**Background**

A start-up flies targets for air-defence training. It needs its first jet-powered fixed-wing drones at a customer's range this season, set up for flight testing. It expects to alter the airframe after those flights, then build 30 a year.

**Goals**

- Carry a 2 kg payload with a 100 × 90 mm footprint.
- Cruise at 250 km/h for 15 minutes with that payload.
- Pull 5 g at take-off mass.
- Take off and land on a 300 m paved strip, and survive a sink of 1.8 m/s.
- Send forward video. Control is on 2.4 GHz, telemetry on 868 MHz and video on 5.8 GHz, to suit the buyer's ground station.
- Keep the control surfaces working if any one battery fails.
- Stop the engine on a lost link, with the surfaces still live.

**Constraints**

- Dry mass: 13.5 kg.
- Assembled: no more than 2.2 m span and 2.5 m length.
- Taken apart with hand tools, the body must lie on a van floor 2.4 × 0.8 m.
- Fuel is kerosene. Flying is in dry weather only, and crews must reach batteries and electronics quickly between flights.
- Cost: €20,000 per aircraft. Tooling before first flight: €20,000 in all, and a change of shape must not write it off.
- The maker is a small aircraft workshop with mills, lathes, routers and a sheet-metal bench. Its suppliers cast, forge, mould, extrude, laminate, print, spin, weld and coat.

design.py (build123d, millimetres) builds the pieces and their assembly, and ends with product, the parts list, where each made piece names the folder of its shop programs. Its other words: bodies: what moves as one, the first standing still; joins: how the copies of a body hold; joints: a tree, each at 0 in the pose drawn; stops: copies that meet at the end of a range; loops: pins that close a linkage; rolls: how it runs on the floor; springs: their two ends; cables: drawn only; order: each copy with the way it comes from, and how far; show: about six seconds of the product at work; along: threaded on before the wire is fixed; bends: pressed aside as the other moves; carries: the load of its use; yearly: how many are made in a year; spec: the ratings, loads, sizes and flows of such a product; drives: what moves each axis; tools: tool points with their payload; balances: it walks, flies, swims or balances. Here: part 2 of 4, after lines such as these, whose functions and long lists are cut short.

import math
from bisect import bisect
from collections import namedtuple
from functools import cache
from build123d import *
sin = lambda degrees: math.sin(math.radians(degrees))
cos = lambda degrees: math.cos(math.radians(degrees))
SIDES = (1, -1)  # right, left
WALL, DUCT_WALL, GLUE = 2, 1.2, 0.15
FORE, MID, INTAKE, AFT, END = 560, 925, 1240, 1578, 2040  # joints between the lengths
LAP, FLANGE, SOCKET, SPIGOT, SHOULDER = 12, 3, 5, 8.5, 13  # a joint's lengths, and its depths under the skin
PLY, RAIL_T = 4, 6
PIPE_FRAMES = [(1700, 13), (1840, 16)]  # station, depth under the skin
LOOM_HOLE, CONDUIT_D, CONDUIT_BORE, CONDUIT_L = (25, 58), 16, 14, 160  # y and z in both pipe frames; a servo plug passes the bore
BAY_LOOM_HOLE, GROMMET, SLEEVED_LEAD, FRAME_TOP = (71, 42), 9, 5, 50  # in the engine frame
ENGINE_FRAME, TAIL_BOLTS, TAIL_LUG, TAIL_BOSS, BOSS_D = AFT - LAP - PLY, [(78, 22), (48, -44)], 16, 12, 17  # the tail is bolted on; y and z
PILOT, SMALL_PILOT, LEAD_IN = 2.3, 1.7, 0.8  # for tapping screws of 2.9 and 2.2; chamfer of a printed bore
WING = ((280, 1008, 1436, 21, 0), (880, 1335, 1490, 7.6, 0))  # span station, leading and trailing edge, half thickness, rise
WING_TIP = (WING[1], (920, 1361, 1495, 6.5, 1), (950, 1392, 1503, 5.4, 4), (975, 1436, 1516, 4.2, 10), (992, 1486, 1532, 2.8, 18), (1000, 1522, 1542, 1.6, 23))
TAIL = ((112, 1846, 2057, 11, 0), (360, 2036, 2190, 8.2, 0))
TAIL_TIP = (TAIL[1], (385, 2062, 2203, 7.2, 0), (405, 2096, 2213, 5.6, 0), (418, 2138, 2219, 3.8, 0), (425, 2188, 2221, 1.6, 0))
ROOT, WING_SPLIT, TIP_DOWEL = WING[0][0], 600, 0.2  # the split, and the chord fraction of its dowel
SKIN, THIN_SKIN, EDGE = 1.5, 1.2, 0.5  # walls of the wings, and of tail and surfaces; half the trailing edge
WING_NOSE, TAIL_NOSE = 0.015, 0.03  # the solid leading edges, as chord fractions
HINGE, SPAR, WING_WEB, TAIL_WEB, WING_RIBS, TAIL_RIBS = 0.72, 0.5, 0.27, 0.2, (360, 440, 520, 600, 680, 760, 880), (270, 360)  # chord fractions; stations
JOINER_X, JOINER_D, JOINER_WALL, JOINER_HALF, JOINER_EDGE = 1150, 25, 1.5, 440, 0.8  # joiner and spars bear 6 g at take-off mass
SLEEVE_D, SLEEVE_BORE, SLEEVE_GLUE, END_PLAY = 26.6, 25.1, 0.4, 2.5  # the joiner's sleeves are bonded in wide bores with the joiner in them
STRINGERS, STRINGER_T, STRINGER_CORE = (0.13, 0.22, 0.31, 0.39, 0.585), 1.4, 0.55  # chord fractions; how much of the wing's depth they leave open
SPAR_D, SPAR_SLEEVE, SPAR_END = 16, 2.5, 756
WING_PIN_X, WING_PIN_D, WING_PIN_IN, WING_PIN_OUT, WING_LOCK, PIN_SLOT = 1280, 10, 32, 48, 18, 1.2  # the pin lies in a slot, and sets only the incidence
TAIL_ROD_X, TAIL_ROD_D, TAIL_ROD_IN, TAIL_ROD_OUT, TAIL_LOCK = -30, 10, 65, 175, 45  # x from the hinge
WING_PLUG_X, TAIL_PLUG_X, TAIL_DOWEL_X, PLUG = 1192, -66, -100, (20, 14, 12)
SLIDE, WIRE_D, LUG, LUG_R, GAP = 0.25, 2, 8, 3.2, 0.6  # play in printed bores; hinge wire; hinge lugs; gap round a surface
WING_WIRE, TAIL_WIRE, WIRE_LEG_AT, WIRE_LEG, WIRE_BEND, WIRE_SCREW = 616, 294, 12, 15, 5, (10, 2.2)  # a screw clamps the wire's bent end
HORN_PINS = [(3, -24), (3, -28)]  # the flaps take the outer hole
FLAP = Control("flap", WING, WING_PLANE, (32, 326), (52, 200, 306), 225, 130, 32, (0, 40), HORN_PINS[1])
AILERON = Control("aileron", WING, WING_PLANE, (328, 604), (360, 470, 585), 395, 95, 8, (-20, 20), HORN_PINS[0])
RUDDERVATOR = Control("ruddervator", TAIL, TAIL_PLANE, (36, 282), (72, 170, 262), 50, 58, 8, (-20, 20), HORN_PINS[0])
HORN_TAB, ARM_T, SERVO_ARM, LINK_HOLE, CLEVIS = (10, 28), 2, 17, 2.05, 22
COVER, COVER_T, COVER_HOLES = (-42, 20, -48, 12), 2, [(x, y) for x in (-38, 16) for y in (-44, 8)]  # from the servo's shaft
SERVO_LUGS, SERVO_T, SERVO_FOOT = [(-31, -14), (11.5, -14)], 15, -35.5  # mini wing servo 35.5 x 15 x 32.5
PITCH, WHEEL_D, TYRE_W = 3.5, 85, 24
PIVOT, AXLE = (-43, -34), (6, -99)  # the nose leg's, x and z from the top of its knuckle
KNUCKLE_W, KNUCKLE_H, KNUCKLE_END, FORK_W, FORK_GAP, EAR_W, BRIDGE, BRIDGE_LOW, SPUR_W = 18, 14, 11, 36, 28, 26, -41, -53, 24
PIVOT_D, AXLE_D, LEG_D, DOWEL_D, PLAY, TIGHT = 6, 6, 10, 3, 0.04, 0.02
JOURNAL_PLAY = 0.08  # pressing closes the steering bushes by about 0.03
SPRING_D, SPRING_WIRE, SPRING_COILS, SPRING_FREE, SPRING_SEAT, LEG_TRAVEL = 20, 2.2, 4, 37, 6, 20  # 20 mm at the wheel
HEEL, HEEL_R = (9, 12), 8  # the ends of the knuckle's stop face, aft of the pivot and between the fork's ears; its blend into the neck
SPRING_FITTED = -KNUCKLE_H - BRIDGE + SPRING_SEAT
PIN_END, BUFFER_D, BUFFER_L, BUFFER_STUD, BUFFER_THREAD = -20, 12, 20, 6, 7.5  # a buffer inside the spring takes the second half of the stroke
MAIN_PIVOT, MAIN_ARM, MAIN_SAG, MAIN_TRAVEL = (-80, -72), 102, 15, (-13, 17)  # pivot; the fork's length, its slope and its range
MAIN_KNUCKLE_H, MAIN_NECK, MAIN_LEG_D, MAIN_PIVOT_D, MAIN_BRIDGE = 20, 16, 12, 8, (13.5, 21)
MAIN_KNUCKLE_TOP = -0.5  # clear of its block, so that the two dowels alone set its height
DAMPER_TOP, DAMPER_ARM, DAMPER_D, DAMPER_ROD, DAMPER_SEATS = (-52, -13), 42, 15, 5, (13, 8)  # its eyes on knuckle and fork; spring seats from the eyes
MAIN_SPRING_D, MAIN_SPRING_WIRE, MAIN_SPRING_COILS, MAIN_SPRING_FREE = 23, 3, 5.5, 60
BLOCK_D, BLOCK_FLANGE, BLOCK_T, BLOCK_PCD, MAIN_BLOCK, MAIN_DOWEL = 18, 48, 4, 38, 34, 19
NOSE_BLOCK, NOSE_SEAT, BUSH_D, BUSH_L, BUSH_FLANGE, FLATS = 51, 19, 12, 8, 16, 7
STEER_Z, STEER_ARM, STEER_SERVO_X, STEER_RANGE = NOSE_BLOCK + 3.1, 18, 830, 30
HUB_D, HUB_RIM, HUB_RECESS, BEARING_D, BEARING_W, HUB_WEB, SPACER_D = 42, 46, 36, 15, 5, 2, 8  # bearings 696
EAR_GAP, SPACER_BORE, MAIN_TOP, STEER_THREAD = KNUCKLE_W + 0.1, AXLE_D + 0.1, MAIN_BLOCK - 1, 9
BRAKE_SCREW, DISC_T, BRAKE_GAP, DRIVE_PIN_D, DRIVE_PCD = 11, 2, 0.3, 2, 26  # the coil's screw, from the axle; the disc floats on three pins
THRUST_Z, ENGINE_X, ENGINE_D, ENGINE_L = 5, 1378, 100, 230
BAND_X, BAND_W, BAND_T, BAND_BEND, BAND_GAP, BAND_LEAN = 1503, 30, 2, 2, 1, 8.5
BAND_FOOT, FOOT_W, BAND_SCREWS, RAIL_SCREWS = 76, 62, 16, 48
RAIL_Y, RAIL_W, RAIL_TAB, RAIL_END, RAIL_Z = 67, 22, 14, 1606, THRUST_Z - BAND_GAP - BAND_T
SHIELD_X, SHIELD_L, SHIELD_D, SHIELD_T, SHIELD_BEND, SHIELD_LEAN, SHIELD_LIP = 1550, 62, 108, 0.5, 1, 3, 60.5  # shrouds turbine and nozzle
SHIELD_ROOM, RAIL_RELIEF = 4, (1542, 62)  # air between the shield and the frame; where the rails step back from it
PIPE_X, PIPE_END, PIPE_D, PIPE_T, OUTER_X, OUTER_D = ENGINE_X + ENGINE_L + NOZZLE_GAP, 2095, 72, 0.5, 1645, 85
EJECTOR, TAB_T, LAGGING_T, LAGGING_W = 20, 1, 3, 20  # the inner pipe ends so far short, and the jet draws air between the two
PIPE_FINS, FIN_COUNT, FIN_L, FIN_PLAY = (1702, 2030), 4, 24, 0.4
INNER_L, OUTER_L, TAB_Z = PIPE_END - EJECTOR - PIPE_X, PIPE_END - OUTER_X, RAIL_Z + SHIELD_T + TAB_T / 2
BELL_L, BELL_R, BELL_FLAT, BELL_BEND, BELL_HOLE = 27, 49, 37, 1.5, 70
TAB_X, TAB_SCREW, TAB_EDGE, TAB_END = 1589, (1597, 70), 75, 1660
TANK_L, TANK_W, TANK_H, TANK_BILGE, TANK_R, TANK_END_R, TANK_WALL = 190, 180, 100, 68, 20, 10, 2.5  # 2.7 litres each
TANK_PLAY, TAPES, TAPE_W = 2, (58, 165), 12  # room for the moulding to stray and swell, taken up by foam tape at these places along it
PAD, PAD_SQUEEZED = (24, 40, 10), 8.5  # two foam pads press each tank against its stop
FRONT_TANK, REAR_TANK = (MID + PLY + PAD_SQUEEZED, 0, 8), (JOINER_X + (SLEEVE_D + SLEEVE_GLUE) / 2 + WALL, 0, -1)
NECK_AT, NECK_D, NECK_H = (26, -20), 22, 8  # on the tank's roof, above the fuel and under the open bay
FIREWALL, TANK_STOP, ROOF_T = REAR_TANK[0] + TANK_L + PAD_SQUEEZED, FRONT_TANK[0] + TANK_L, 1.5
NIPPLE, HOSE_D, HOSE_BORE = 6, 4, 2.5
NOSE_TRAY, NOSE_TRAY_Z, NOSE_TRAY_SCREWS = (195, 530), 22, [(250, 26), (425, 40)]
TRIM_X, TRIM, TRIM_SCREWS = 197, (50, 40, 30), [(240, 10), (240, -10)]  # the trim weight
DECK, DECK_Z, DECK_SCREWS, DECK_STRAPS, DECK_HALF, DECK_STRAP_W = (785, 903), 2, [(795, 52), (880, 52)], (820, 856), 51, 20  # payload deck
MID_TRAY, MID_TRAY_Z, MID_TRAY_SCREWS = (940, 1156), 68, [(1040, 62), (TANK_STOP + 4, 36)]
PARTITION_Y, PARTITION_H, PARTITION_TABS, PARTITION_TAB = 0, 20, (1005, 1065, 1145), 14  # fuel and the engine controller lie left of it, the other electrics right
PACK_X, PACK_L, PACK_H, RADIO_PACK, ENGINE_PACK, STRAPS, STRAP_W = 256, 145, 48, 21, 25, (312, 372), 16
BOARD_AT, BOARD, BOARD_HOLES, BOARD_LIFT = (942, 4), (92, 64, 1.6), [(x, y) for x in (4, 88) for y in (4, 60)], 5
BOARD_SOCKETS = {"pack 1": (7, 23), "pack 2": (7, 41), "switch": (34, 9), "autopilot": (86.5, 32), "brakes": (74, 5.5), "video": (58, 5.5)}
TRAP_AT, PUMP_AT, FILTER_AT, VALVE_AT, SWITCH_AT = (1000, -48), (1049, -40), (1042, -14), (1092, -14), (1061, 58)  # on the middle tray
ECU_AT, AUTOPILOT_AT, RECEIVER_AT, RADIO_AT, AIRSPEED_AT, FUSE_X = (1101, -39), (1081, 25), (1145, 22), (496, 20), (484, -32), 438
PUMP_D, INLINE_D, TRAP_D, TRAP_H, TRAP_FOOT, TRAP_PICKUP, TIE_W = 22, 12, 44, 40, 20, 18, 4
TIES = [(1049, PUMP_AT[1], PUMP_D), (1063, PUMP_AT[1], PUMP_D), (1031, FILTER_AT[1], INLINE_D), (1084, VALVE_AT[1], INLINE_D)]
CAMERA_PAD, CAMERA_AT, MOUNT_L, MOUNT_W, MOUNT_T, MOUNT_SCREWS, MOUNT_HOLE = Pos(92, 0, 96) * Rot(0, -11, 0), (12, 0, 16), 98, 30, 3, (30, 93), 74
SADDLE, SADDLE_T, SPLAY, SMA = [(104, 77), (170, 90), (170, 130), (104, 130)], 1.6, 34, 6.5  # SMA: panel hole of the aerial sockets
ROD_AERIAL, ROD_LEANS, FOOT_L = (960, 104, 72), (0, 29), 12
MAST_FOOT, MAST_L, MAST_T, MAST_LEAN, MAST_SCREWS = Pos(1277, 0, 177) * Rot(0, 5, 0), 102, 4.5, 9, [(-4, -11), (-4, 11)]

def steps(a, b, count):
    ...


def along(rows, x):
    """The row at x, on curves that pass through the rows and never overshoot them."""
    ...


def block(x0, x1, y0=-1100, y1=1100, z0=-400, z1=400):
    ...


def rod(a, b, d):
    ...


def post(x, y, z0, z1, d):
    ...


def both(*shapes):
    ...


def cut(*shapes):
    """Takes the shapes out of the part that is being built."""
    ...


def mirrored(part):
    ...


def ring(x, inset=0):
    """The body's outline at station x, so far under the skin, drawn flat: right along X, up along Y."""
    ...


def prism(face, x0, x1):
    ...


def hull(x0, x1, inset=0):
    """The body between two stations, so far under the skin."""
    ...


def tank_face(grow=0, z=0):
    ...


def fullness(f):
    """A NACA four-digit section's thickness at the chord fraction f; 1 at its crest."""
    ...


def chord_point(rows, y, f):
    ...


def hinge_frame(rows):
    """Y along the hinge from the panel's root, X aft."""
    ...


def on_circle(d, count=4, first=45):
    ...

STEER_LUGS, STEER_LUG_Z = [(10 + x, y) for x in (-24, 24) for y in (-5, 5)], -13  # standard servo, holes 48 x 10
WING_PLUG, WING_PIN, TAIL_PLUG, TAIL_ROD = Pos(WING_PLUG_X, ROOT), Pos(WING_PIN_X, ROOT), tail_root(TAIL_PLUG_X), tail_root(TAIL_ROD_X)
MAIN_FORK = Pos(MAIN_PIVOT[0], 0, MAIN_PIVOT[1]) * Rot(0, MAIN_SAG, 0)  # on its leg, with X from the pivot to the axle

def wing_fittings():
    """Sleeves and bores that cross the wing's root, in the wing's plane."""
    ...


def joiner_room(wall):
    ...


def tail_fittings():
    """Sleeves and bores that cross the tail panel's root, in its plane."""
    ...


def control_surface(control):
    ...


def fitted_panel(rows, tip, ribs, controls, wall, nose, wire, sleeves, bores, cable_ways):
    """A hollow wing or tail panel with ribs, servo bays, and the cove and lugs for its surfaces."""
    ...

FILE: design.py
def web(rows, f, y0, y1):
    """Joins the two skins along the chord fraction f, so that they don't buckle."""
    a, b = chord_point(rows, y0, f), chord_point(rows, y1, f)
    return Plane(a, b - a).location * block(0, (b - a).length, -0.7, 0.7, -30, 30)


def stringer(f, y0, y1):
    """A blade under the wing's upper skin. With the ribs, the blades keep the skin from buckling up to 10 g."""
    ends = [chord_point(WING, y, f) + (0, 0, STRINGER_CORE * along(WING, y)[3] * fullness(f)) for y in (y0, y1)]
    return Solid.extrude(Face(Wire.make_polygon([p + (-STRINGER_T / 2, 0, z) for p, z in zip(ends + ends[::-1], (0, 0, 20, 20))])), (STRINGER_T, 0, 0))


SPAR_FROM, SPAR_TO = chord_point(WING, ROOT + 3.5, SPAR), chord_point(WING, SPAR_END, SPAR)
SPAR_WAY = (SPAR_TO - SPAR_FROM).normalized()
SPLIT_DOWEL = Pos(chord_point(WING, WING_SPLIT, TIP_DOWEL))


@cache
def wing():
    sleeves, bores = wing_fittings()
    sleeves += [stringer(f, ROOT, WING_RIBS[-2] - 0.4) for f in STRINGERS]
    sleeves += [joiner_room(WALL), block(JOINER_X - 1.5, JOINER_X + 1.5, 0, JOINER_HALF), rod(SPAR_FROM - SPAR_WAY * 10, SPAR_TO + SPAR_WAY * 9, SPAR_D + 2 * SPAR_SLEEVE),
                web(WING, SPAR, ROOT, WING_RIBS[-1] - 0.4), web(WING, WING_WEB, WING_RIBS[-2] - 0.4, WING_RIBS[-1] - 0.4), SPLIT_DOWEL * rod((0, -12, 0), (0, 12, 0), 9)]
    bores += [joiner_room(0), rod(SPAR_FROM - SPAR_WAY * 10, SPAR_TO + SPAR_WAY * 0.2, SPAR_D + SLIDE), SPLIT_DOWEL * rod((0, -10.2, 0), (0, 10.2, 0), 5 + GLUE)]
    return fitted_panel(WING, WING_TIP, WING_RIBS, (FLAP, AILERON), SKIN, WING_NOSE, WING_WIRE, sleeves, bores, [(0.1, 0.7), (0.43, 0.8), (0.59, 0.7)])


def make_right_inner_wing():
    with BuildPart() as piece:
        add(wing())
        add(block(0, 2400, 0, WING_SPLIT), mode=Mode.INTERSECT)
    return piece.part


def make_right_outer_wing():
    """Built along its hinge."""
    with BuildPart() as piece:
        add(hinge_frame(WING).inverse() * wing())
        cut(hinge_frame(WING).inverse() * block(0, 2400, 0, WING_SPLIT))
    return piece.part


@cache
def make_right_tail_panel():
    """Built along its hinge."""
    sleeves, bores = tail_fittings()
    sleeves += [TAIL_ROD * block(-0.7, 0.7, 0, 289, -20, 20), web(TAIL, TAIL_WEB, 232, TAIL_RIBS[-1] - 0.4)]
    part = fitted_panel(TAIL, TAIL_TIP, TAIL_RIBS, (RUDDERVATOR,), THIN_SKIN, TAIL_NOSE, TAIL_WIRE, sleeves, bores, [(0.1, 0.5), (0.3, 0.8), (0.625, 0.4)])
    with BuildPart() as piece:
        add(hinge_frame(TAIL).inverse() * part)
    return piece.part


def make_right_flap():
    return control_surface(FLAP)


def make_right_aileron():
    return control_surface(AILERON)


def make_right_ruddervator():
    return control_surface(RUDDERVATOR)


def make_right_servo_cover():
    with BuildPart() as piece:
        with BuildSketch():
            with Locations(((COVER[0] + COVER[1]) / 2, (COVER[2] + COVER[3]) / 2)):
                RectangleRounded(COVER[1] - COVER[0], COVER[3] - COVER[2], 1)
            SlotOverall(26, ARM_T + 1.2, mode=Mode.SUBTRACT)
            with Locations(*COVER_HOLES):
                Circle(1.2, mode=Mode.SUBTRACT)
        extrude(amount=-COVER_T)
        with BuildSketch(), Locations(*((x, -21) for x, _ in SERVO_LUGS)):
            Rectangle(6.4, 36)
        extrude(amount=SERVO_T / 2 - 1)
        cut(*(post(x, y, 0.5, SERVO_T, SMALL_PILOT) for x, y in SERVO_LUGS))
    return piece.part


def make_left_inner_wing():
    return mirrored(make_right_inner_wing())


def make_left_outer_wing():
    return mirrored(make_right_outer_wing())


def make_left_tail_panel():
    return mirrored(make_right_tail_panel())


def make_left_flap():
    return mirrored(make_right_flap())


def make_left_aileron():
    return mirrored(make_right_aileron())


def make_left_ruddervator():
    return mirrored(make_right_ruddervator())


def make_left_servo_cover():
    return mirrored(make_right_servo_cover())


def make_wing_joiner():
    return tube(JOINER_D, JOINER_D - 2 * JOINER_WALL, 2 * JOINER_HALF, JOINER_EDGE)


def joiner_sleeve(length):
    with BuildPart() as piece:
        add(tube(SLEEVE_D, SLEEVE_BORE, length))
        chamfer(piece.edges().filter_by(GeomType.CIRCLE).group_by(SortBy.RADIUS)[0], 0.4)
    return piece.part


def locking_rod(d, inner, outer, lock, thread):
    """Along Y, with a tapped cross hole for the screw that locks its panel on."""
    with BuildPart() as piece:
        add(rod((0, -inner, 0), (0, outer, 0), d))
        chamfer(piece.edges().filter_by(GeomType.CIRCLE), 0.5)
        cut(post(0, -lock, -d, d, thread))
    return piece.part


def make_wing_pin():
    return locking_rod(WING_PIN_D, WING_PIN_IN, WING_PIN_OUT, WING_LOCK, 4)


def make_tail_rod():
    return locking_rod(TAIL_ROD_D, TAIL_ROD_IN, TAIL_ROD_OUT, TAIL_LOCK, 3)


def tube(outside, bore, length, edge=0):
    """Along Z from 0, its outer edges broken by 'edge'."""
    with BuildPart() as piece:
        Cylinder(outside / 2, length, align=(Align.CENTER, Align.CENTER, Align.MIN))
        if edge:
            chamfer(piece.edges().filter_by(GeomType.CIRCLE), edge)
        if bore:
            cut(post(0, 0, -1, length + 1, bore))
    return piece.part


def hinge_wire(end):
    """In its panel's hinge frame."""
    with BuildPart() as piece:
        with BuildLine() as path:
            FilletPolyline((WIRE_LEG, WIRE_LEG_AT), (0, WIRE_LEG_AT), (0, end), radius=WIRE_BEND)
        with BuildSketch(Plane((WIRE_LEG, WIRE_LEG_AT, 0), z_dir=(1, 0, 0))):
            Circle(WIRE_D / 2)
        sweep(path=path.line)
        chamfer(piece.faces().filter_by(GeomType.PLANE).edges(), 0.3)
    return piece.part


def make_wing_hinge_wire():
    return hinge_wire(WING_WIRE)


def make_tail_hinge_wire():
    return hinge_wire(TAIL_WIRE)


def make_horn():
    x, z = HORN_PINS[-1]
    with BuildPart() as piece:
        with BuildSketch(Plane.XZ) as blade:
            Polygon((HORN_TAB[0], 1), (HORN_TAB[0], -10), (x - 4, z + 6), (x - 4, z - 4), (x + 3, z - 4), (HORN_TAB[1], -9), (HORN_TAB[1], 1), align=None)
            fillet(blade.vertices().sort_by(Axis.Y)[:3], 3.5)
            holes(HORN_PINS, LINK_HOLE)
        extrude(amount=ARM_T / 2, both=True)
    return piece.part


# ================================================================ frames, rails and trays, cut flat from plywood
def holes(spots, d):
    with Locations(*spots):
        Circle(d / 2, mode=Mode.SUBTRACT)


def windows(spots, width, height, r=0):
    with Locations(*spots):
        RectangleRounded(width, height, r, mode=Mode.SUBTRACT) if r else Rectangle(width, height, mode=Mode.SUBTRACT)


def either_side(spots):
    return [(x, s * y) for x, y in spots for s in SIDES]


def make_nose_frame():
    with BuildPart() as piece:
        with BuildSketch():
            add(ring(FORE, SPIGOT + GLUE))
            add(ring(FORE, 24), mode=Mode.SUBTRACT)
        extrude(amount=PLY)
    return piece.part


def make_tank_frame():
    with BuildPart() as piece:
        with BuildSketch():
            add(ring(MID, SPIGOT + GLUE))
            windows([(0, 164)], 300, 200)
            windows([(0, 10)], 64, 76, 12)
        extrude(amount=PLY)
    return piece.part


def make_firewall():
    with BuildPart() as piece:
        with BuildSketch():
            add(tank_face(TANK_PLAY - GLUE, REAR_TANK[2]))
            windows([(s * RAIL_Y, RAIL_Z - RAIL_T / 2) for s in SIDES], RAIL_TAB + 0.2, RAIL_T + 0.2)
        extrude(amount=PLY)
    return piece.part


def make_engine_frame():
    inner, outer = RAIL_RELIEF[1], RAIL_Y + RAIL_W / 2
    with BuildPart() as piece:
        with BuildSketch():
            add(ring(AFT, SOCKET + GLUE))
            windows([(0, FRAME_TOP + 100)], 300, 200)
            holes([(0, TAB_Z)], SHIELD_D + 2 * SHIELD_ROOM)
            windows([(0, RAIL_Z + 50)], 2 * (inner - 0.5), 102)
            windows([(0, RAIL_Z - RAIL_T / 2)], 2 * outer + 0.3, RAIL_T + 0.3)
            windows([(s * (TAB_SCREW[1] + inner) / 2, RAIL_Z - RAIL_T) for s in SIDES], TAB_SCREW[1] - inner + 12, 3)  # passes over the tee nuts
            holes([(s * y, z) for y, z in TAIL_BOLTS for s in SIDES], 4.5)
            holes([(s * BAY_LOOM_HOLE[0], BAY_LOOM_HOLE[1]) for s in SIDES], GROMMET)
            windows([(s * BAY_LOOM_HOLE[0], FRAME_TOP) for s in SIDES], SLEEVED_LEAD, 12)  # a lead is laid in from above, with its plugs on
        extrude(amount=PLY)
    return piece.part


def pipe_frame(x, inset, notches=()):
    with BuildPart() as piece:
        with BuildSketch():
            add(ring(x, inset))
            holes([(0, THRUST_Z)], OUTER_D + 2 * (LAGGING_T + GLUE))
            holes([(s * LOOM_HOLE[0], LOOM_HOLE[1]) for s in SIDES], CONDUIT_D + 2 * GLUE)
            for spot in notches:
                holes([spot], BOSS_D + 2)
        extrude(amount=PLY)
    return piece.part


def make_front_pipe_frame():
    """Notched to pass the bosses of the tail's bolts."""
    return pipe_frame(*PIPE_FRAMES[0], [(s * y, z) for y, z in TAIL_BOLTS for s in SIDES])


def make_rear_pipe_frame():
    return pipe_frame(*PIPE_FRAMES[1])


BAND_HOLES, SEAT_HOLES = ([(u * apart / 2, s * RAIL_Y) for s in SIDES for u in SIDES] for apart in (BAND_SCREWS, RAIL_SCREWS))


def make_engine_rail():
    with BuildPart() as piece:
        with BuildSketch():
            with Locations((FIREWALL, 0)):
                Rectangle(RAIL_END - FIREWALL, RAIL_TAB, align=(Align.MIN, Align.CENTER))
            with Locations((FIREWALL + PLY, 0)):
                Rectangle(RAIL_END - FIREWALL - PLY, RAIL_W, align=(Align.MIN, Align.CENTER))
            with Locations((RAIL_RELIEF[0], RAIL_RELIEF[1] - RAIL_Y)):
                RectangleRounded(100, 20, 5, align=(Align.MIN, Align.MAX), mode=Mode.SUBTRACT)
            holes([(TAB_SCREW[0], TAB_SCREW[1] - RAIL_Y), *((BAND_X + x, 0) for x, _ in SEAT_HOLES[:2])], 5.5)
            holes([(BAND_X + x, 0) for x, _ in BAND_HOLES[:2]], 9.5)  # clear the clamp's nuts
        extrude(amount=RAIL_T / 2, both=True)
    return piece.part


def tray_outline(*stations):
    """Symmetric about X through the given half widths, with round corners."""
    corners = Polygon(*((x, -y) for x, y in stations), *stations[::-1], align=None)
    fillet(corners.vertices(), 6)


PACKS_HALF = ENGINE_PACK / 2 + RADIO_PACK


def make_nose_tray():
    with BuildPart() as piece:
        with BuildSketch():
            tray_outline((NOSE_TRAY[0], 26), (245, 38), (350, 50), (NOSE_TRAY[1], 52))
            windows(either_side([(x, PACKS_HALF + 2) for x in STRAPS]), STRAP_W + 2, 4)
            windows([(x, 0) for x in (282, 342, 398)], 22, 36, 6)
            holes(either_side(NOSE_TRAY_SCREWS), 3.2)
            holes(TRIM_SCREWS, 4.5)
        extrude(amount=PLY)
    return piece.part


def make_payload_deck():
    with BuildPart() as piece:
        with BuildSketch():
            tray_outline((DECK[0], 62), (DECK[1], 62))
            windows(either_side([(x, DECK_HALF + 2) for x in DECK_STRAPS]), DECK_STRAP_W + 2, 4)
            windows(either_side([(x, 21) for x in (818, 870)]), 40, 30, 8)
            holes(either_side(DECK_SCREWS), 3.2)
        extrude(amount=PLY)
    return piece.part


BOARD_SCREWS = [(BOARD_AT[0] + x, BOARD_AT[1] + y) for x, y in BOARD_HOLES]


def make_middle_tray():
    with BuildPart() as piece:
        with BuildSketch():
            tray_outline((MID_TRAY[0], 72), (1075, 70), (MID_TRAY[1], 46))
            windows([(x, y + s * (d / 2 + 2)) for x, y, d in TIES for s in SIDES], TIE_W + 2, 4)
            windows([(BOARD_AT[0] + BOARD[0] / 2, BOARD_AT[1] + BOARD[1] / 2)], 64, 40, 8)
            windows([(x, PARTITION_Y) for x in PARTITION_TABS], PARTITION_TAB + 0.2, PLY + 0.2)
            with Locations((FRONT_TANK[0] + NECK_AT[0] - 15, NECK_AT[1])):
                SlotCenterToCenter(30, NECK_D + 10, mode=Mode.SUBTRACT)
            holes([TRAP_AT], TRAP_FOOT + 2 * GLUE)
            holes(either_side(MID_TRAY_SCREWS), 2.5)
            holes(BOARD_SCREWS, 3.2)
        extrude(amount=PLY)
    return piece.part


def make_partition():
    """Keeps a weeping hose from the electrics."""
    with BuildPart() as piece:
        with BuildSketch() as side:
            with Locations((MID_TRAY[0], 0)):
                Rectangle(MID_TRAY[1] - MID_TRAY[0], PARTITION_H, align=Align.MIN)
            fillet(side.vertices().group_by(Axis.Y)[-1], 6)
            with Locations(*((x, -PLY / 2) for x in PARTITION_TABS)):
                Rectangle(PARTITION_TAB, PLY)
        extrude(amount=PLY / 2, both=True)
    return piece.part


def make_trim_weight():
    """Stands in for the payload, and comes out when more than 1 kg is carried."""
    with BuildPart() as piece:
        with Locations((TRIM_X, 0)):
            Box(*TRIM, align=(Align.MIN, Align.CENTER, Align.MIN))
        cut(*(post(x, y, -1, TRIM[2] + 1, 4.5) for x, y in TRIM_SCREWS))
    return piece.part


def make_tank_pad():
    with BuildPart() as piece:
        with BuildSketch():
            RectangleRounded(PAD[0], PAD[1], 4)
        extrude(amount=PAD[2])
    return piece.part


# ================================================================ tanks, engine clamp and tailpipe
def tank_body(wall=0):
    """With its neck moulded shut."""
    with BuildPart() as body:
        add(prism(tank_face(-wall), wall, TANK_L - wall))
        fillet(body.faces().filter_by(Axis.X).edges(), TANK_END_R - wall)
        add(post(*NECK_AT, TANK_H / 2 - 5, TANK_H / 2 + NECK_H - wall, NECK_D + 2 * (TANK_WALL - wall)))
        fillet(body.edges(Select.NEW), 1.5 + wall)
    return body.part


def make_tank():
    with BuildPart() as piece:
        add(tank_body())
        cut(tank_body(TANK_WALL), post(*NECK_AT, TANK_H / 2, TANK_H, NECK_D))
    return piece.part


Arch = namedtuple("Arch", "d t gap bend lean edge")  # half a clamp or shield: bore, sheet, its feet's height, their bends, its flanks' lean, half its width
CLAMP_ARCH, SHIELD_ARCH = Arch(ENGINE_D, BAND_T, BAND_GAP, BAND_BEND, BAND_LEAN, BAND_FOOT), Arch(SHIELD_D, SHIELD_T, TAB_T / 2, SHIELD_BEND, SHIELD_LEAN, SHIELD_LIP)


def arch_side(arch):
    """An arch's short straight, and where its flat foot begins."""
    middle, knee = (arch.d + arch.t) / 2, arch.bend + arch.t / 2
    straight = (middle * sin(arch.lean) - knee * (1 - sin(arch.lean)) - arch.gap - arch.t / 2) / cos(arch.lean)
    return straight, (middle + knee) * cos(arch.lean) + straight * sin(arch.lean)


def arch_section(arch):
    (straight, foot), middle, level = arch_side(arch), (arch.d + arch.t) / 2, arch.gap + arch.t / 2
    y, z = middle * cos(arch.lean), middle * sin(arch.lean)
    with BuildSketch(Plane.YZ) as strip:
        with BuildLine():
            ThreePointArc((y, z), (0, middle), (-y, z))
            for s in SIDES:
                flank = PolarLine((s * y, z), straight, s * arch.lean - 90)
                Line((s * arch.edge, level), (s * foot, level))
                TangentArc((s * foot, level), flank @ 1, tangent=(-s, 0))
        trace(line_width=arch.t)
    return strip.sketch


def make_clamp_band():
    """The gap to the engine seat stays open, so the four screws squeeze the engine. They go into the seat, and nuts under it lock them."""
    with BuildPart() as piece:
        extrude(arch_section(CLAMP_ARCH), amount=BAND_W / 2, both=True)
        cut(*(post(x, y, 0, 5, 4.5) for x, y in BAND_HOLES))
    return piece.part


def make_engine_seat():
    with BuildPart() as piece:
        extrude(arch_section(CLAMP_ARCH), amount=BAND_W / 2, both=True)
        with BuildSketch(Plane.XY.offset(BAND_GAP)), Locations(*either_side([(0, RAIL_Y)])):
            RectangleRounded(FOOT_W, 2 * (BAND_FOOT - RAIL_Y), 3)
        extrude(amount=BAND_T)
        cut(*(post(x, y, 0, 5, 4) for x, y in BAND_HOLES), *(post(x, y, 0, 5, 4.5) for x, y in SEAT_HOLES))
    return piece.part


def make_heat_shield():
    """Two of them close round the turbine and nozzle, and reach over the bell mouth's lip, so that the jet draws cooling air through them."""
    with BuildPart() as piece:
        extrude(Pos(SHIELD_X, 0) * arch_section(SHIELD_ARCH), amount=SHIELD_L, dir=(1, 0, 0))
        with BuildSketch(Plane.XY.offset(SHIELD_ARCH.gap)), Locations(*either_side([((TAB_X + RAIL_END) / 2, (SHIELD_LIP + TAB_EDGE - 3) / 2)])):
            RectangleRounded(RAIL_END - TAB_X, TAB_EDGE - SHIELD_LIP + 3, 2)
        extrude(amount=SHIELD_T)
        cut(*(post(x, y, 0, 5, 4.5) for x, y in either_side([TAB_SCREW])))
    return piece.part


def make_inner_pipe():
    return tube(PIPE_D, PIPE_D - 2 * PIPE_T, INNER_L)


def make_outer_pipe():
    return tube(OUTER_D, OUTER_D - 2 * PIPE_T, OUTER_L)


BELL_SLOPE = math.degrees(math.atan2(BELL_R - BELL_FLAT, BELL_L))


def turned(*profiles):
    """A piece revolved about Z from outlines of (radius, z)."""
    with BuildPart() as piece:
        with BuildSketch(Plane.XZ):
            for points in profiles:
                face = Face(Wire.make_polygon(points))
                add(face if face.normal_at().Z > 0 else -face)
        revolve(axis=Axis.Z)
    return piece.part


def make_bell_mouth():
    with BuildPart() as piece:
        with BuildSketch(Plane.XZ) as wall:
            Polygon((BELL_HOLE / 2, -PIPE_T), (BELL_FLAT + PIPE_T * (1 - sin(BELL_SLOPE)) / cos(BELL_SLOPE), -PIPE_T),
                    (BELL_R + PIPE_T * cos(BELL_SLOPE), BELL_L - PIPE_T * sin(BELL_SLOPE)), (BELL_R, BELL_L), (BELL_FLAT, 0), (BELL_HOLE / 2, 0), align=None)
            fillet(wall.vertices().sort_by_distance((BELL_FLAT, -2 * PIPE_T, 0))[0], BELL_BEND + PIPE_T)
            fillet(wall.vertices().sort_by_distance((BELL_FLAT, 0, 0))[0], BELL_BEND)
        revolve(axis=Axis.Z)
    return piece.part


def make_pipe_fin():
    """Stands edge-on in the cooling air. The fins centre the hot pipe in the outer one, and let it grow."""
    height = (OUTER_D - PIPE_D) / 2 - PIPE_T - FIN_PLAY
    with BuildPart() as piece:
        with BuildSketch() as side:
            Trapezoid(FIN_L, height, 40, align=(Align.CENTER, Align.MIN))
            fillet(side.vertices().group_by(Axis.Y)[-1], 4)
        extrude(amount=TAB_T / 2, both=True)
    return piece.part


def make_pipe_tab():
    lip, neck, pipe = BELL_R + 0.7, BELL_FLAT + 0.5, PIPE_D / 2 + 0.05
    with BuildPart() as piece:
        with BuildSketch():
            Polygon((TAB_X, SHIELD_LIP - 4), (PIPE_X - BELL_L - 8, SHIELD_LIP - 4), (PIPE_X - BELL_L - 0.4, lip), (PIPE_X + 0.1, neck), (PIPE_X + 0.1, pipe),
                    (TAB_END, pipe), (TAB_END, pipe + 5), (OUTER_X - 2, pipe + 5), (RAIL_END + 6, TAB_EDGE), (TAB_X, TAB_EDGE), align=None)
            holes([TAB_SCREW], 4.5)
        extrude(amount=TAB_T / 2, both=True)
    return piece.part


# ================================================================ landing gear
def make_knuckle():
    """The fork's bridge lies on its toe when the wheel hangs, and reaches its heel once the buffer is pressed flat."""
    front, back, neck = PIVOT[0] - 7, PIVOT[0] + 7, -22
    heel = [(PIVOT[0] + x, PIVOT[1] + (x * sin(LEG_TRAVEL) + BRIDGE - PIVOT[1]) / cos(LEG_TRAVEL)) for x in HEEL]
    flare = (back, heel[1][1] + heel[1][0] - back)
    with BuildPart() as piece:
        with BuildSketch(Plane.XZ) as side:
            Polygon((KNUCKLE_END, 0), (front, 0), (front, BRIDGE), (PIVOT[0] - 2, BRIDGE), *heel, flare, (back, -KNUCKLE_H), (KNUCKLE_END, -KNUCKLE_H), align=None)
            fillet(side.vertices().sort_by_distance((front, 0, 0))[0], neck - front)
            fillet(side.vertices().sort_by_distance((back, -KNUCKLE_H, 0))[0], neck - back)
            fillet(side.vertices().sort_by_distance((*flare, 0))[0], HEEL_R)
            fillet(side.vertices().group_by(Axis.X)[-1], 2)
            holes([PIVOT], PIVOT_D)
            holes([(0, -KNUCKLE_H / 2)], DOWEL_D - TIGHT)
        extrude(amount=KNUCKLE_W / 2, both=True)
        cut(post(0, 0, -KNUCKLE_H - 1, 1, LEG_D))
    return piece.part


def make_main_knuckle():
    (x, z), r = MAIN_PIVOT, MAIN_NECK / 2
    with BuildPart() as piece:
        with BuildSketch(Plane.XZ) as side:
            Polygon((KNUCKLE_END, MAIN_KNUCKLE_TOP), (-KNUCKLE_END, MAIN_KNUCKLE_TOP), (x - r, -5), (x - r, z), (x + r, z), (x + r, -MAIN_KNUCKLE_H),
                    (KNUCKLE_END, -MAIN_KNUCKLE_H), align=None)
            fillet(side.vertices().sort_by_distance((x - r, -5, 0))[0], 28)
            fillet(side.vertices().sort_by_distance((x + r, -MAIN_KNUCKLE_H, 0))[0], 8)
            fillet(side.vertices().group_by(Axis.X)[-1], 2)
            with Locations(MAIN_PIVOT):
                Circle(r)
            holes([MAIN_PIVOT], MAIN_PIVOT_D)
            holes([DAMPER_TOP], PIVOT_D)
            holes([(0, -MAIN_KNUCKLE_H / 2)], DOWEL_D - TIGHT)
        extrude(amount=KNUCKLE_W / 2, both=True)
        cut(post(0, 0, -MAIN_KNUCKLE_H - 1, 1, MAIN_LEG_D))
    return piece.part


SPUR_X, SPUR_END, FORK_CORNER, FORK_LEG = -14, 12, 5.5, 15
MAIN_FORK_HOLES = [(0, MAIN_PIVOT_D), (DAMPER_ARM, AXLE_D), (MAIN_ARM - BRAKE_SCREW, 2.7), (MAIN_ARM, AXLE_D)]


def make_main_fork():
    """Along X from its pivot: ears for the knuckle, a bridge, and two legs that take the damper's foot and the wheel."""
    with BuildPart() as piece:
        with BuildSketch(Plane.XZ):
            SlotCenterPoint((MAIN_ARM / 2, 0), (MAIN_ARM, 0), MAIN_NECK)
            for x, d in MAIN_FORK_HOLES:
                holes([(x, 0)], d)
        extrude(amount=FORK_W / 2, both=True)
        with BuildSketch():
            for x, gap, side in zip(MAIN_BRIDGE, (EAR_GAP, FORK_GAP), (Align.MAX, Align.MIN)):
                with Locations((x, 0)):
                    RectangleRounded(2 * MAIN_ARM, gap, FORK_CORNER, align=(side, Align.CENTER))
        extrude(amount=MAIN_NECK, both=True, mode=Mode.SUBTRACT)
    return piece.part

def fork_side():
    """The fork's outline from the side: a leg from pivot to axle, and the spur that carries the spring."""
    with BuildSketch() as side:
        SlotCenterPoint((Vector(PIVOT) + Vector(AXLE)) / 2, AXLE, FORK_LEG)
        front = PIVOT[0] - FORK_LEG / 2
        Polygon((front, PIVOT[1]), (front, BRIDGE - 4), (PIVOT[0] + 5, BRIDGE_LOW), (0, BRIDGE_LOW), (SPUR_END, BRIDGE_LOW + 3), (SPUR_END, BRIDGE),
                (PIVOT[0], BRIDGE), align=None)
        corners = [(PIVOT[0] + 15, BRIDGE, 0), (PIVOT[0] + 24, BRIDGE_LOW, 0), (PIVOT[0] + 5, BRIDGE_LOW, 0)]
        fillet([side.vertices().sort_by_distance(c)[0] for c in corners], FORK_CORNER)
    return side.sketch


def make_fork():
    with BuildPart() as piece:
        extrude(Plane.XZ * fork_side(), amount=FORK_W / 2, both=True)
        cut(block(-60, 20, -FORK_GAP / 2, FORK_GAP / 2, z1=BRIDGE_LOW))
        cut(block(-60, 20, -EAR_GAP / 2, EAR_GAP / 2, z0=BRIDGE), *both(block(-60, 20, EAR_W / 2, FORK_W, z0=BRIDGE)))
        with BuildSketch(Plane.XY.offset(BRIDGE_LOW - 1)), Locations(*either_side([(SPUR_X + 20, SPUR_W / 2 + 20)])):
            RectangleRounded(40, 40, FORK_CORNER)
        extrude(amount=20, mode=Mode.SUBTRACT)
        cut(post(0, 0, BRIDGE - SPRING_SEAT, 0, SPRING_D + 1))
        cut(*(rod((x, -FORK_W, z), (x, FORK_W, z), d) for (x, z), d in ((PIVOT, PIVOT_D), (AXLE, AXLE_D))))
    return piece.part


def leg_pin(d, bottom, top, dowels):
    with BuildPart() as piece:
        add(post(0, 0, bottom, top, d - PLAY))
        chamfer(piece.edges().filter_by(GeomType.CIRCLE), 0.5)
        cut(*(rod((0, -d, z), (0, d, z), DOWEL_D) for z in dowels))
    return piece.part


STEER_TOP = STEER_Z + ARM_T / 2 - 0.1


def make_nose_leg_pin():
    with BuildPart() as piece:
        add(leg_pin(LEG_D, PIN_END, STEER_TOP, [-KNUCKLE_H / 2]))
        cut(post(0, 0, 0.5, STEER_TOP + 1, 2 * LEG_D).cut(post(0, 0, 0, STEER_TOP + 2, LEG_D - JOURNAL_PLAY)))
        cut(block(FLATS / 2, LEG_D, z0=STEER_Z - ARM_T / 2), block(-LEG_D, -FLATS / 2, z0=STEER_Z - ARM_T / 2))
        for end, way, length in ((STEER_TOP, -1, STEER_THREAD), (PIN_END, 1, BUFFER_THREAD)):
            cut(post(0, 0, end, end + way * length, 4), post(0, 0, end, end + way * (length + 2), 3.3))
    return piece.part


def make_main_leg_pin():
    return leg_pin(MAIN_LEG_D, -MAIN_KNUCKLE_H, MAIN_TOP, [-MAIN_KNUCKLE_H / 2, MAIN_DOWEL])


def gear_block(length, flange_at, bore):
    r, flange, top = BLOCK_D / 2, BLOCK_FLANGE / 2, flange_at + BLOCK_T
    under = [(r - 0.5, 0), (r, 0.5), (r, flange_at), (flange, flange_at)] if flange_at else [(flange, 0)]
    with BuildPart() as piece:
        add(turned([(bore / 2, 0), *under, (flange, top), (r, top), (r, length - 0.5), (r - 0.5, length), (bore / 2, length)]))
        cut(*(post(x, y, flange_at - 1, top + 1, 4.5) for x, y in on_circle(BLOCK_PCD)))
    return piece.part


def make_nose_gear_block():
    return gear_block(NOSE_BLOCK, NOSE_SEAT, BUSH_D)


def make_main_gear_block():
    with BuildPart() as piece:
        add(gear_block(MAIN_BLOCK, 0, MAIN_LEG_D))
        cut(rod((0, -BLOCK_D, MAIN_DOWEL), (0, BLOCK_D, MAIN_DOWEL), DOWEL_D - TIGHT))
    return piece.part


BUSH_PRESS = 0.04


def make_bush():
    r = (BUSH_D + BUSH_PRESS) / 2
    return turned([(LEG_D / 2, -1), (BUSH_FLANGE / 2, -1), (BUSH_FLANGE / 2, 0), (r, 0), (r, BUSH_L - 0.3), (r - 0.3, BUSH_L), (LEG_D / 2, BUSH_L)])


def make_steering_arm():
    with BuildPart() as piece:
        with BuildSketch():
            Circle(8.5)
            with Locations((STEER_ARM, 0)):
                Circle(3.5)
            Polygon((2.4, -8.1), (STEER_ARM + 1, -3.3), (STEER_ARM + 1, 3.3), (2.4, 8.1), align=None)
            add(Face(Wire.make_circle(LEG_D / 2 + 0.05)).intersect(Face.make_rect(2 * LEG_D, FLATS + 0.06)).faces(), mode=Mode.SUBTRACT)
            holes([(STEER_ARM, 0)], LINK_HOLE)
        extrude(amount=ARM_T / 2, both=True)
    return piece.part


def make_leg_spring():
    return tube(SPRING_D, SPRING_D - 2 * SPRING_WIRE, SPRING_FITTED)


def damper_foot(turn=0):
    """The damper's lower eye on its leg, with the fork turned up so far."""
    return (MAIN_FORK * Rot(0, -turn, 0) * Pos(DAMPER_ARM, 0)).position


DAMPER_EYE = Vector(DAMPER_TOP[0], 0, DAMPER_TOP[1])
DAMPER_L, DAMPER_LONG, DAMPER_SHORT = ((damper_foot(turn) - DAMPER_EYE).length for turn in (0, *MAIN_TRAVEL))
MAIN_SPRING_FITTED = DAMPER_L - sum(DAMPER_SEATS)


def make_main_spring():
    return tube(MAIN_SPRING_D, MAIN_SPRING_D - 2 * MAIN_SPRING_WIRE, MAIN_SPRING_FITTED)


Clip = namedtuple("Clip", "groove outside head")  # an E-clip, and the head of its pin
CLIP, LARGE_CLIP = Clip(4, 9, 9), Clip(6, 12, 11)  # DIN 6799 4 and 6
CLIP_T, GROOVE_W, PIN_HEAD, PIN_TIP, PIN_NECK, PIN_PRESS = 0.7, 0.8, 1.5, 2.5, 3.5, 0.03


def clip_pin(hole, play, grip, clip):
    """Along Z about the middle of what it holds: a head and a neck that is tight in the fork below, a clip groove above."""
    r, tight, end, groove, head = (hole - play) / 2, (hole + PIN_PRESS) / 2, grip / 2 + 0.05, clip.groove / 2, clip.head / 2
    return turned([(0, -grip / 2 - PIN_HEAD), (head, -grip / 2 - PIN_HEAD), (head, -grip / 2), (tight, -grip / 2), (tight, PIN_NECK - grip / 2),
                   (r, PIN_NECK + 0.3 - grip / 2), (r, end), (groove, end), (groove, end + GROOVE_W), (r, end + GROOVE_W), (r, end + PIN_TIP - 0.4),
                   (r - 0.4, end + PIN_TIP), (0, end + PIN_TIP)])


def make_pivot_pin():
    """For the nose fork, and for the dampers' heads."""
    return clip_pin(PIVOT_D, PLAY, EAR_W, CLIP)


def make_main_pivot_pin():
    return clip_pin(MAIN_PIVOT_D, PLAY, FORK_W, LARGE_CLIP)


def make_axle():
    """For the wheels, and for the dampers' feet."""
    return clip_pin(AXLE_D, PLAY / 2, FORK_W, CLIP)


HUB_SEAT, HUB_BORE, RIM_T, BEARING_PRESS = HUB_WEB / 2 + BEARING_W, 13, 1.5, 0.012
SPACER_L = FORK_GAP / 2 - HUB_SEAT - 0.05
DRIVE_PINS, COIL_FACE = on_circle(DRIVE_PCD, 3, 0), HUB_SEAT + DISC_T + BRAKE_GAP


def make_hub():
    seat = (BEARING_D - BEARING_PRESS) / 2
    half = [(HUB_D / 2, TYRE_W / 2 - RIM_T), (HUB_RIM / 2, TYRE_W / 2 - RIM_T), (HUB_RIM / 2, TYRE_W / 2), (HUB_RECESS / 2, TYRE_W / 2), (HUB_RECESS / 2, HUB_SEAT),
            (seat + 0.3, HUB_SEAT), (seat, HUB_SEAT - 0.3), (seat, HUB_WEB / 2), (HUB_BORE / 2, HUB_WEB / 2)]
    with BuildPart() as piece:
        add(turned(half + [(r, -z) for r, z in half[::-1]]))
        cut(*(post(x, y, -TYRE_W, TYRE_W, DRIVE_PIN_D - TIGHT) for x, y in DRIVE_PINS))
    return piece.part


def make_wheel_spacer():
    return tube(SPACER_D, SPACER_BORE, SPACER_L)


def make_bearing_spacer():
    return tube(SPACER_D, SPACER_BORE, HUB_WEB)


# ================================================================ camera, aerials and power board
def make_camera_saddle():
    with BuildPart() as piece:
        add(hull(80, 240, -SADDLE_T))
        add(Solid.extrude(Face(Wire.make_polygon([(x, -80, z) for x, z in SADDLE])), (0, 160, 0)), mode=Mode.INTERSECT)
        add(CAMERA_PAD * block(0, MOUNT_L, -MOUNT_W / 2, MOUNT_W / 2, -10, 0))
        cut(hull(40, 280, -0.1), *(CAMERA_PAD * post(x, 0, -9, 1, d) for x, d in ((MOUNT_SCREWS[0], 3.2), (MOUNT_SCREWS[1], 3.2), (MOUNT_HOLE, 7))))
    return piece.part


LEVEL = Rot(0, -CAMERA_PAD.orientation.Y, 0)
VIDEO_SOCKETS = [Pos(83, s * 12, 13) * LEVEL * Rot(-s * SPLAY, 0, 0) for s in SIDES]
CAMERA_W = 19  # micro camera, with M2 side screws


def make_camera_mount():
    with BuildPart() as piece:
        with BuildSketch():
            RectangleRounded(MOUNT_L, MOUNT_W, 4, align=(Align.MIN, Align.CENTER))
        extrude(amount=MOUNT_T)
        for y in (CAMERA_W / 2, -CAMERA_W / 2 - 3):
            with BuildSketch(Plane.XZ.offset(-y)) as cheek:
                Rectangle(2 * CAMERA_AT[0], CAMERA_AT[2] + 12, align=Align.MIN)
                fillet(cheek.vertices().group_by(Axis.Y)[-1], 8)
                holes([CAMERA_AT[::2]], 2.2)
            extrude(amount=-3)
        add([socket * post(0, 0, -13, 0, 11) for socket in VIDEO_SOCKETS])
        cut(block(-1, MOUNT_L + 1, z1=0), *(socket * post(0, 0, -7, 1, SMA + GLUE) for socket in VIDEO_SOCKETS))
        cut(*(rod((75, s * 9, 8), (83, s * 9, 8), 2.5) for s in SIDES), post(MOUNT_HOLE, 0, -1, MOUNT_T + 1, 7))
        cut(*(post(x, 0, -1, MOUNT_T + 1, 3.2) for x in MOUNT_SCREWS))
    return piece.part


MAST_TOP, DIPOLE_D = Rot(0, MAST_LEAN, 0) * Pos(0, 0, MAST_L), 8


def make_aerial_mast():
    with BuildPart() as piece:
        add(Rot(0, MAST_LEAN, 0) * Solid.make_cone(7.5, 4.5, MAST_L))
        cut(block(-20, 20, z1=1))
        with BuildSketch(), Locations((-1, 0)):
            RectangleRounded(20, 30, 4)
        extrude(amount=MAST_T)
        add(MAST_TOP * rod((0, -11, 0), (0, 11, 0), DIPOLE_D + 6))
        cut(MAST_TOP * rod((0, -12, 0), (0, 12, 0), DIPOLE_D + GLUE), Rot(0, MAST_LEAN, 0) * post(0, 0, -2, MAST_L, 5))
        cut(*(post(x, y, -1, MAST_T + 1, 3.2) for x, y in MAST_SCREWS))
    return piece.part


def make_aerial_foot():
    with BuildPart() as piece:
        add(turned([(0, -7), (3.5, -7), (4, -6.5), (4, 0), (10, 0), (10, 2), (7, FOOT_L), (0, FOOT_L)]))
        cut(post(0, 0, 2, FOOT_L + 1, SMA + GLUE), rod((0, 0, 5), (12, 0, 5), 3.2))
    return piece.part


def make_power_board():
    with BuildPart() as piece:
        with BuildSketch():
            Rectangle(*BOARD[:2], align=Align.MIN)
            holes(BOARD_HOLES, 3.2)
            holes([(BOARD_SOCKETS["switch"][0] + 8 * s, BOARD_SOCKETS["switch"][1] - 3) for s in SIDES], 3)  # pegs of a Mega-Fit socket
        extrude(amount=BOARD[2])
    return piece.part


# ================================================================ bought parts
def screw(d, length, head, high, dome=0, key=0):
    """A socket screw with that key; without one, a pointed tapping screw with a cross recess."""
    tip = (d / 2 - 0.12 * d, 0.12 * d) if key else (0.1 * d, 0.8 * d)
    with BuildPart() as piece:
        add(turned([(0, -length), (tip[0], -length), (d / 2, tip[1] - length), (d / 2, 0), (head / 2, 0), (head / 2, high - dome - 0.2),
                    (head / 2 - dome - 0.2, high), (0, high)]))
        with BuildSketch(Plane.XY.offset(high)):
            if key:
                RegularPolygon(key / 2, 6, major_radius=False)
            else:
                Rectangle(d, d / 4)
                Rectangle(d / 4, d)
        extrude(amount=-0.55 * high, mode=Mode.SUBTRACT)
    return piece.part


def cap_screw(d, length):
    return screw(d, length, {2: 3.8, 4: 7}[d], d, key={2: 1.5, 4: 3}[d])


def button_screw(d, length):
    return screw(d, length, 1.9 * d, 0.55 * d, 0.3 * d, {2.5: 1.5, 3: 2, 4: 2.5}[d])


def tapping_screw(d, length):
    return screw(d, length, 1.9 * d, 0.83 * d, 0.25 * d)


def threaded_rod(length):
    return turned([(0, 0), (0, -length), (1.15, -length), (1.5, 0.35 - length), (1.5, 0)])


def insert(thread_d, outside, length):
    return turned([(thread_d / 2, 0), (thread_d / 2, -length), (outside / 2, -length), (outside / 2, 0)])


def make_grommet():
    bore, neck, lip = SLEEVED_LEAD / 2, GROMMET / 2, GROMMET / 2 + 1
    return turned([(bore, -1), (lip, -1), (lip, 0), (neck, 0), (neck, PLY), (lip, PLY), (lip, PLY + 1), (bore, PLY + 1)])


def make_tee_nut():
    return turned([(2, -1), (5.5, -1), (5.5, 0), (2.75, 0), (2.75, 5), (2, 5)])


def e_clip(clip):
    with BuildPart() as piece:
        add(tube(clip.outside, clip.groove, CLIP_T))
        cut(block(0, clip.outside, -0.425 * clip.groove, 0.425 * clip.groove))
    return piece.part


def nut(d, flats, height):
    with BuildPart() as piece:
        with BuildSketch():
            RegularPolygon(flats / 2, 6, major_radius=False)
            holes([(0, 0)], d)
        extrude(amount=height)
    return piece.part


def make_clevis_screw():
    """Its shoulder seats on the far cheek and leaves the arm free."""
    return turned([(0, -3), (0.8, -3), (0.8, -ARM_T / 2 - 0.05), (1, -ARM_T / 2 - 0.05), (1, 3.05), (1.9, 3.05), (1.9, 4.5), (0, 4.5)]).cut(block(-2, 2, -0.25, 0.25, 3.8, 5))


def make_tyre():
    with BuildPart() as piece:
        add(tube(WHEEL_D, HUB_D, TYRE_W).moved(Pos(0, 0, -TYRE_W / 2)))
        fillet(piece.edges().filter_by(GeomType.CIRCLE).group_by(SortBy.RADIUS)[-1], TYRE_W / 2 - 1)
        cut(*(post(0, 0, s * (TYRE_W / 2 - RIM_T), s * TYRE_W, HUB_RIM) for s in SIDES))
    return piece.part


def make_brake_coil():
    with BuildPart() as piece:
        add(post(0, 0, COIL_FACE, FORK_GAP / 2, HUB_RECESS - 2))
        cut(post(0, 0, 0, FORK_GAP, SPACER_D + 0.1), post(BRAKE_SCREW, 0, HUB_SEAT + 3, FORK_GAP, 2.5))
    return piece.part


def make_brake_disc():
    """Slides on the hub's pins until the coil draws it against its face."""
    with BuildPart() as piece:
        with BuildSketch(Plane.XY.offset(HUB_SEAT)):
            Circle(HUB_RECESS / 2 - 0.3)
            holes([(0, 0)], BEARING_D + 1)
            holes(DRIVE_PINS, DRIVE_PIN_D + 0.1)
        extrude(amount=DISC_T)
    return piece.part


def make_buffer():
    return turned([(0, -BUFFER_L), (BUFFER_D / 2 - 2, -BUFFER_L), (BUFFER_D / 2, 3 - BUFFER_L), (BUFFER_D / 2, 0), (2, 0), (2, BUFFER_STUD), (0, BUFFER_STUD)])


PISTON, PISTON_T, BARREL_END, FOOT_BOSS = 27, 4, 44, 14  # along the damper


def make_damper_body():
    """Along Z from its upper eye: a fork head, the spring's seat and the barrel."""
    seat = DAMPER_SEATS[0]
    with BuildPart() as piece:
        with BuildSketch(Plane.XZ):
            Circle(6.5)
            Rectangle(13, seat - 1, align=(Align.CENTER, Align.MIN))
            holes([(0, 0)], PIVOT_D)
        extrude(amount=EAR_W / 2, both=True)
        add([post(0, 0, seat - 2.5, seat, MAIN_SPRING_D + 1), post(0, 0, seat, BARREL_END, DAMPER_D)])
        cut(block(-7, 7, -EAR_GAP / 2, EAR_GAP / 2, z1=seat - 2.5), post(0, 0, PISTON, BARREL_END, DAMPER_ROD + 0.05))
        cut(post(0, 0, PISTON + DAMPER_SHORT - DAMPER_L, PISTON + PISTON_T + DAMPER_LONG - DAMPER_L, DAMPER_D - 3))
    return piece.part


def make_damper_rod():
    r, piston, end = DAMPER_ROD / 2, (DAMPER_D - 3.05) / 2, DAMPER_L - 6
    return turned([(0, PISTON), (piston, PISTON), (piston, PISTON + PISTON_T), (r, PISTON + PISTON_T), (r, end), (0, end)])


def make_damper_foot():
    """Screws onto the rod; its eye fills the fork's gap."""
    seat = DAMPER_L - DAMPER_SEATS[1]
    with BuildPart() as piece:
        add([post(0, 0, DAMPER_L - FOOT_BOSS, DAMPER_L, 9), post(0, 0, seat, seat + 2.5, MAIN_SPRING_D + 1), rod((0, 0.05 - FORK_GAP / 2, DAMPER_L), (0, FORK_GAP / 2 - 0.05, DAMPER_L), 10)])
        cut(rod((0, -FORK_W, DAMPER_L), (0, FORK_W, DAMPER_L), AXLE_D + 0.02), post(0, 0, 0, DAMPER_L - 6, DAMPER_ROD))
    return piece.part


def make_clevis():
    with BuildPart() as piece:
        with BuildSketch(), Locations((4, 0)):
            SlotOverall(14, 6)
        extrude(amount=3, both=True)
        add(rod((8, 0, 0), (CLEVIS, 0, 0), 5.6))
        cut(block(-4, 9, z0=-ARM_T / 2 - 0.05, z1=ARM_T / 2 + 0.05), post(0, 0, 0, 4, 2), post(0, 0, -4, 0, 1.6), rod((11, 0, 0), (CLEVIS + 1, 0, 0), 3))
    return piece.part


def servo_output(arm):
    """Shaft along Z, arm along X."""
    with BuildPart() as piece:
        with BuildSketch():
            Circle(4)
            with Locations((arm / 2, 0)):
                SlotCenterToCenter(arm, 6)
            holes([(arm, 0)], LINK_HOLE)
        extrude(amount=ARM_T / 2, both=True)
        add([post(0, 0, -9, 0, 5), post(0, 0, -10, -9, 7)])
    return piece.part


def servo_seat():
    cut(post(0, 0, -9, 1, 5.05), post(0, 0, -10.05, -8.95, 7.1))


def make_wing_servo_case():
    with BuildPart() as piece:
        add(block(-8, 27.5, -SERVO_T / 2 + 0.1, SERVO_T / 2 - 0.1, SERVO_FOOT, -3))
        fillet(piece.edges().filter_by(Axis.Z), 1.5)
        add([block(-x - 3.6, -x + 3.6, -1, 1, y - 4, y + 4) for x, y in SERVO_LUGS])
        cut(*(rod((-x, -2, y), (-x, 2, y), 2.4) for x, y in SERVO_LUGS))
        servo_seat()
    return piece.part


def make_steering_servo_case():
    with BuildPart() as piece:
        add(block(-10, 30, -10, 10, -30.5, -4.5))
        fillet(piece.edges().filter_by(Axis.Z), 2)
        add(block(-17, 37, -9, 9, STEER_LUG_Z, STEER_LUG_Z + 2.5))
        cut(*(post(x, y, -20, 0, 3.2) for x, y in STEER_LUGS))
        servo_seat()
    return piece.part


def make_root_socket():
    """Its insert floats in the shell, and the plug's tongue draws it into line."""
    with BuildPart() as piece:
        add(block(-PLUG[0] / 2, PLUG[0] / 2, -PLUG[1], 0, -PLUG[2] / 2, PLUG[2] / 2))
        cut(block(-6.1, 4.1, -6.2, 1, -2.1, 2.1))
        chamfer(piece.faces().sort_by(Axis.Y)[-1].inner_wires()[0].edges(), 0.6)
        cut(block(-8.6, 6.6, 2 - PLUG[1], 1, -4.6, 4.6).cut(block(-7.5, 5.5, z0=-3.5, z1=3.5)))
    return piece.part


def make_root_plug():
    with BuildPart() as piece:
        add([block(-PLUG[0] / 2, PLUG[0] / 2, 0, PLUG[1], -PLUG[2] / 2, PLUG[2] / 2), block(-6, 4, -6, 1, -2, 2)])
        chamfer(piece.faces().sort_by(Axis.Y)[0].edges(), 0.6)
    return piece.part


def vanes(outline, count, pitch=0):
    """A ring of thin blades about Z from their outline of (radius, z)."""
    middle = sum(z for _, z in outline) / len(outline)
    blade = Solid.extrude(Face(Wire.make_polygon([(r, -0.4, z) for r, z in outline])), (0, 0.8, 0)).rotate(Axis((0, 0, middle), (1, 0, 0)), pitch)
    return [blade.rotate(Axis.Z, 360 * k / count) for k in range(count)]


FUEL_PORTS, CABLE_PORT = [(15, 62), (0, 62)], (-15, 62)  # main fuel, start fuel for the igniter, and cable; across the engine and along it


def make_engine_case():
    """Along Z from the starter's tip, with X up: starter, intake, diffuser, combustor, shaft tunnel, guide vanes and nozzle."""
    r = ENGINE_D / 2
    with BuildPart() as piece:
        add(turned([(0, 0), (7, 1.5), (12, 6), (14, 12), (14, 34), (9, 38), (0, 38)],
                   [(33, 43), (38, 42), (46, 48), (r, 60), (r, 170), (35, 186), (33, 194), (27.5, ENGINE_L), (27, ENGINE_L), (32, 193), (32, 176), (36, 176), (36, 182),
                    (r - 0.8, 169), (r - 0.8, 80), (44, 74), (34, 74), (26, 68), (24, 60), (24, 53), (27, 46)],
                   [(4.03, 83), (45, 83), (45, 87), (11, 87), (11, 174), (21, 174), (21, 182), (4.03, 182), (4.03, 172), (8, 172), (8, 93), (4.03, 93)],
                   [(0, 194), (19, 194), (14, 212), (5, 226), (0, 228)]))
        add(vanes([(12, 26), (12, 32), (37, 46), (39, 44)], 3) + vanes([(37, 73), (49.6, 73), (49.6, 86), (37, 84)], 12) + vanes([(20, 177), (33, 177), (33, 181), (20, 181)], 12, 40)
            + vanes([(15, 197), (31.7, 197), (30.8, 203), (15, 203)], 3))
        add(turned([(20, 175), (20, 98), (44, 98), (44, 166), (33, 177), (32.4, 176.5), (43.3, 165.6), (43.3, 98.7), (20.7, 98.7), (20.7, 175)]))
        add([*(rod((45, *port), (56, *port), 6) for port in FUEL_PORTS), Pos(0, *CABLE_PORT) * block(45, 56, -5, 5, -4, 4)])
        cut(*(rod((x * 0.6, y * 0.6, z), (x * 1.5, y * 1.5, z), 6) for z in (120, 148) for x, y in on_circle(62, 6)))
    return piece.part


def make_engine_spool():
    with BuildPart() as piece:
        add(turned([(0, 40), (4, 43), (7, 52), (9, 64), (17, 75), (33, 80), (33, 82), (6, 82), (6, 82.95), (4, 82.95), (4, 182.05), (6, 182.05), (6, 184), (20, 184), (20, 191), (0, 192)]))
        add(vanes([(6, 54), (23.3, 54), (23.3, 60.3), (25.4, 68.6), (33, 74.6), (33, 81), (6, 81)], 10) + vanes([(19, 183.5), (31.2, 183.5), (31.2, 191.5), (19, 191.5)], 17, -40))
    return piece.part


def make_intake_screen():
    with BuildPart() as piece:
        add(turned([(14, 14), (15, 14), (15, 16), (30, 22), (42, 36), (44.7, 46.5), (44, 46.5), (41.3, 36.3), (29.6, 22.6), (14, 16.5)]))
        cut(*(Rot(0, 0, a) * block(near, far, -wide, wide, 0, 43) for near, far, wide, count in ((17, 28, 2.6, 15), (30, 46, 2.6, 30)) for a in steps(0, 360, count)[1:]))
    return piece.part


def unit(length, width, height, plugs=(), nipples=(), r=2):
    """A boxed unit standing on z = 0, with its keyed plugs and hose nipples on top."""
    with BuildPart() as piece:
        with BuildSketch():
            RectangleRounded(length, width, r)
        extrude(amount=height)
        chamfer(piece.edges().group_by(Axis.Z)[-1], r / 3)
        for x, y in plugs:
            add([block(x - 2, x + 2, y - 4, y + 4, height - 1, height + NIPPLE), block(x, x + 2.8, y - 1, y + 1, height - 1, height + NIPPLE - 2)])
        for x, y in nipples:
            add(post(x, y, height - 1, height + NIPPLE, HOSE_D))
    return piece.part


Unit = namedtuple("Unit", "place size plugs nipples", defaults=((), ()))
ON_NOSE_TRAY, ON_MID_TRAY = Pos(0, 0, NOSE_TRAY_Z + PLY), Pos(0, 0, MID_TRAY_Z + PLY)
AUTOPILOT = Unit(ON_MID_TRAY * Pos(AUTOPILOT_AT), (84, 44, 12), [(x, -8) for x in steps(-35, 35, 5)])
ECU = Unit(ON_MID_TRAY * Pos(ECU_AT), (50, 30, 12), [(x, -1) for x in steps(-18, 18, 4)])
RECEIVER = Unit(ON_MID_TRAY * Pos(RECEIVER_AT), (22, 34, 10), [(-5, -8), (5, -8)])
RADIO = Unit(ON_NOSE_TRAY * Pos(RADIO_AT), (57, 30, 13), [(x, -8) for x in (-16, 4, 20)])
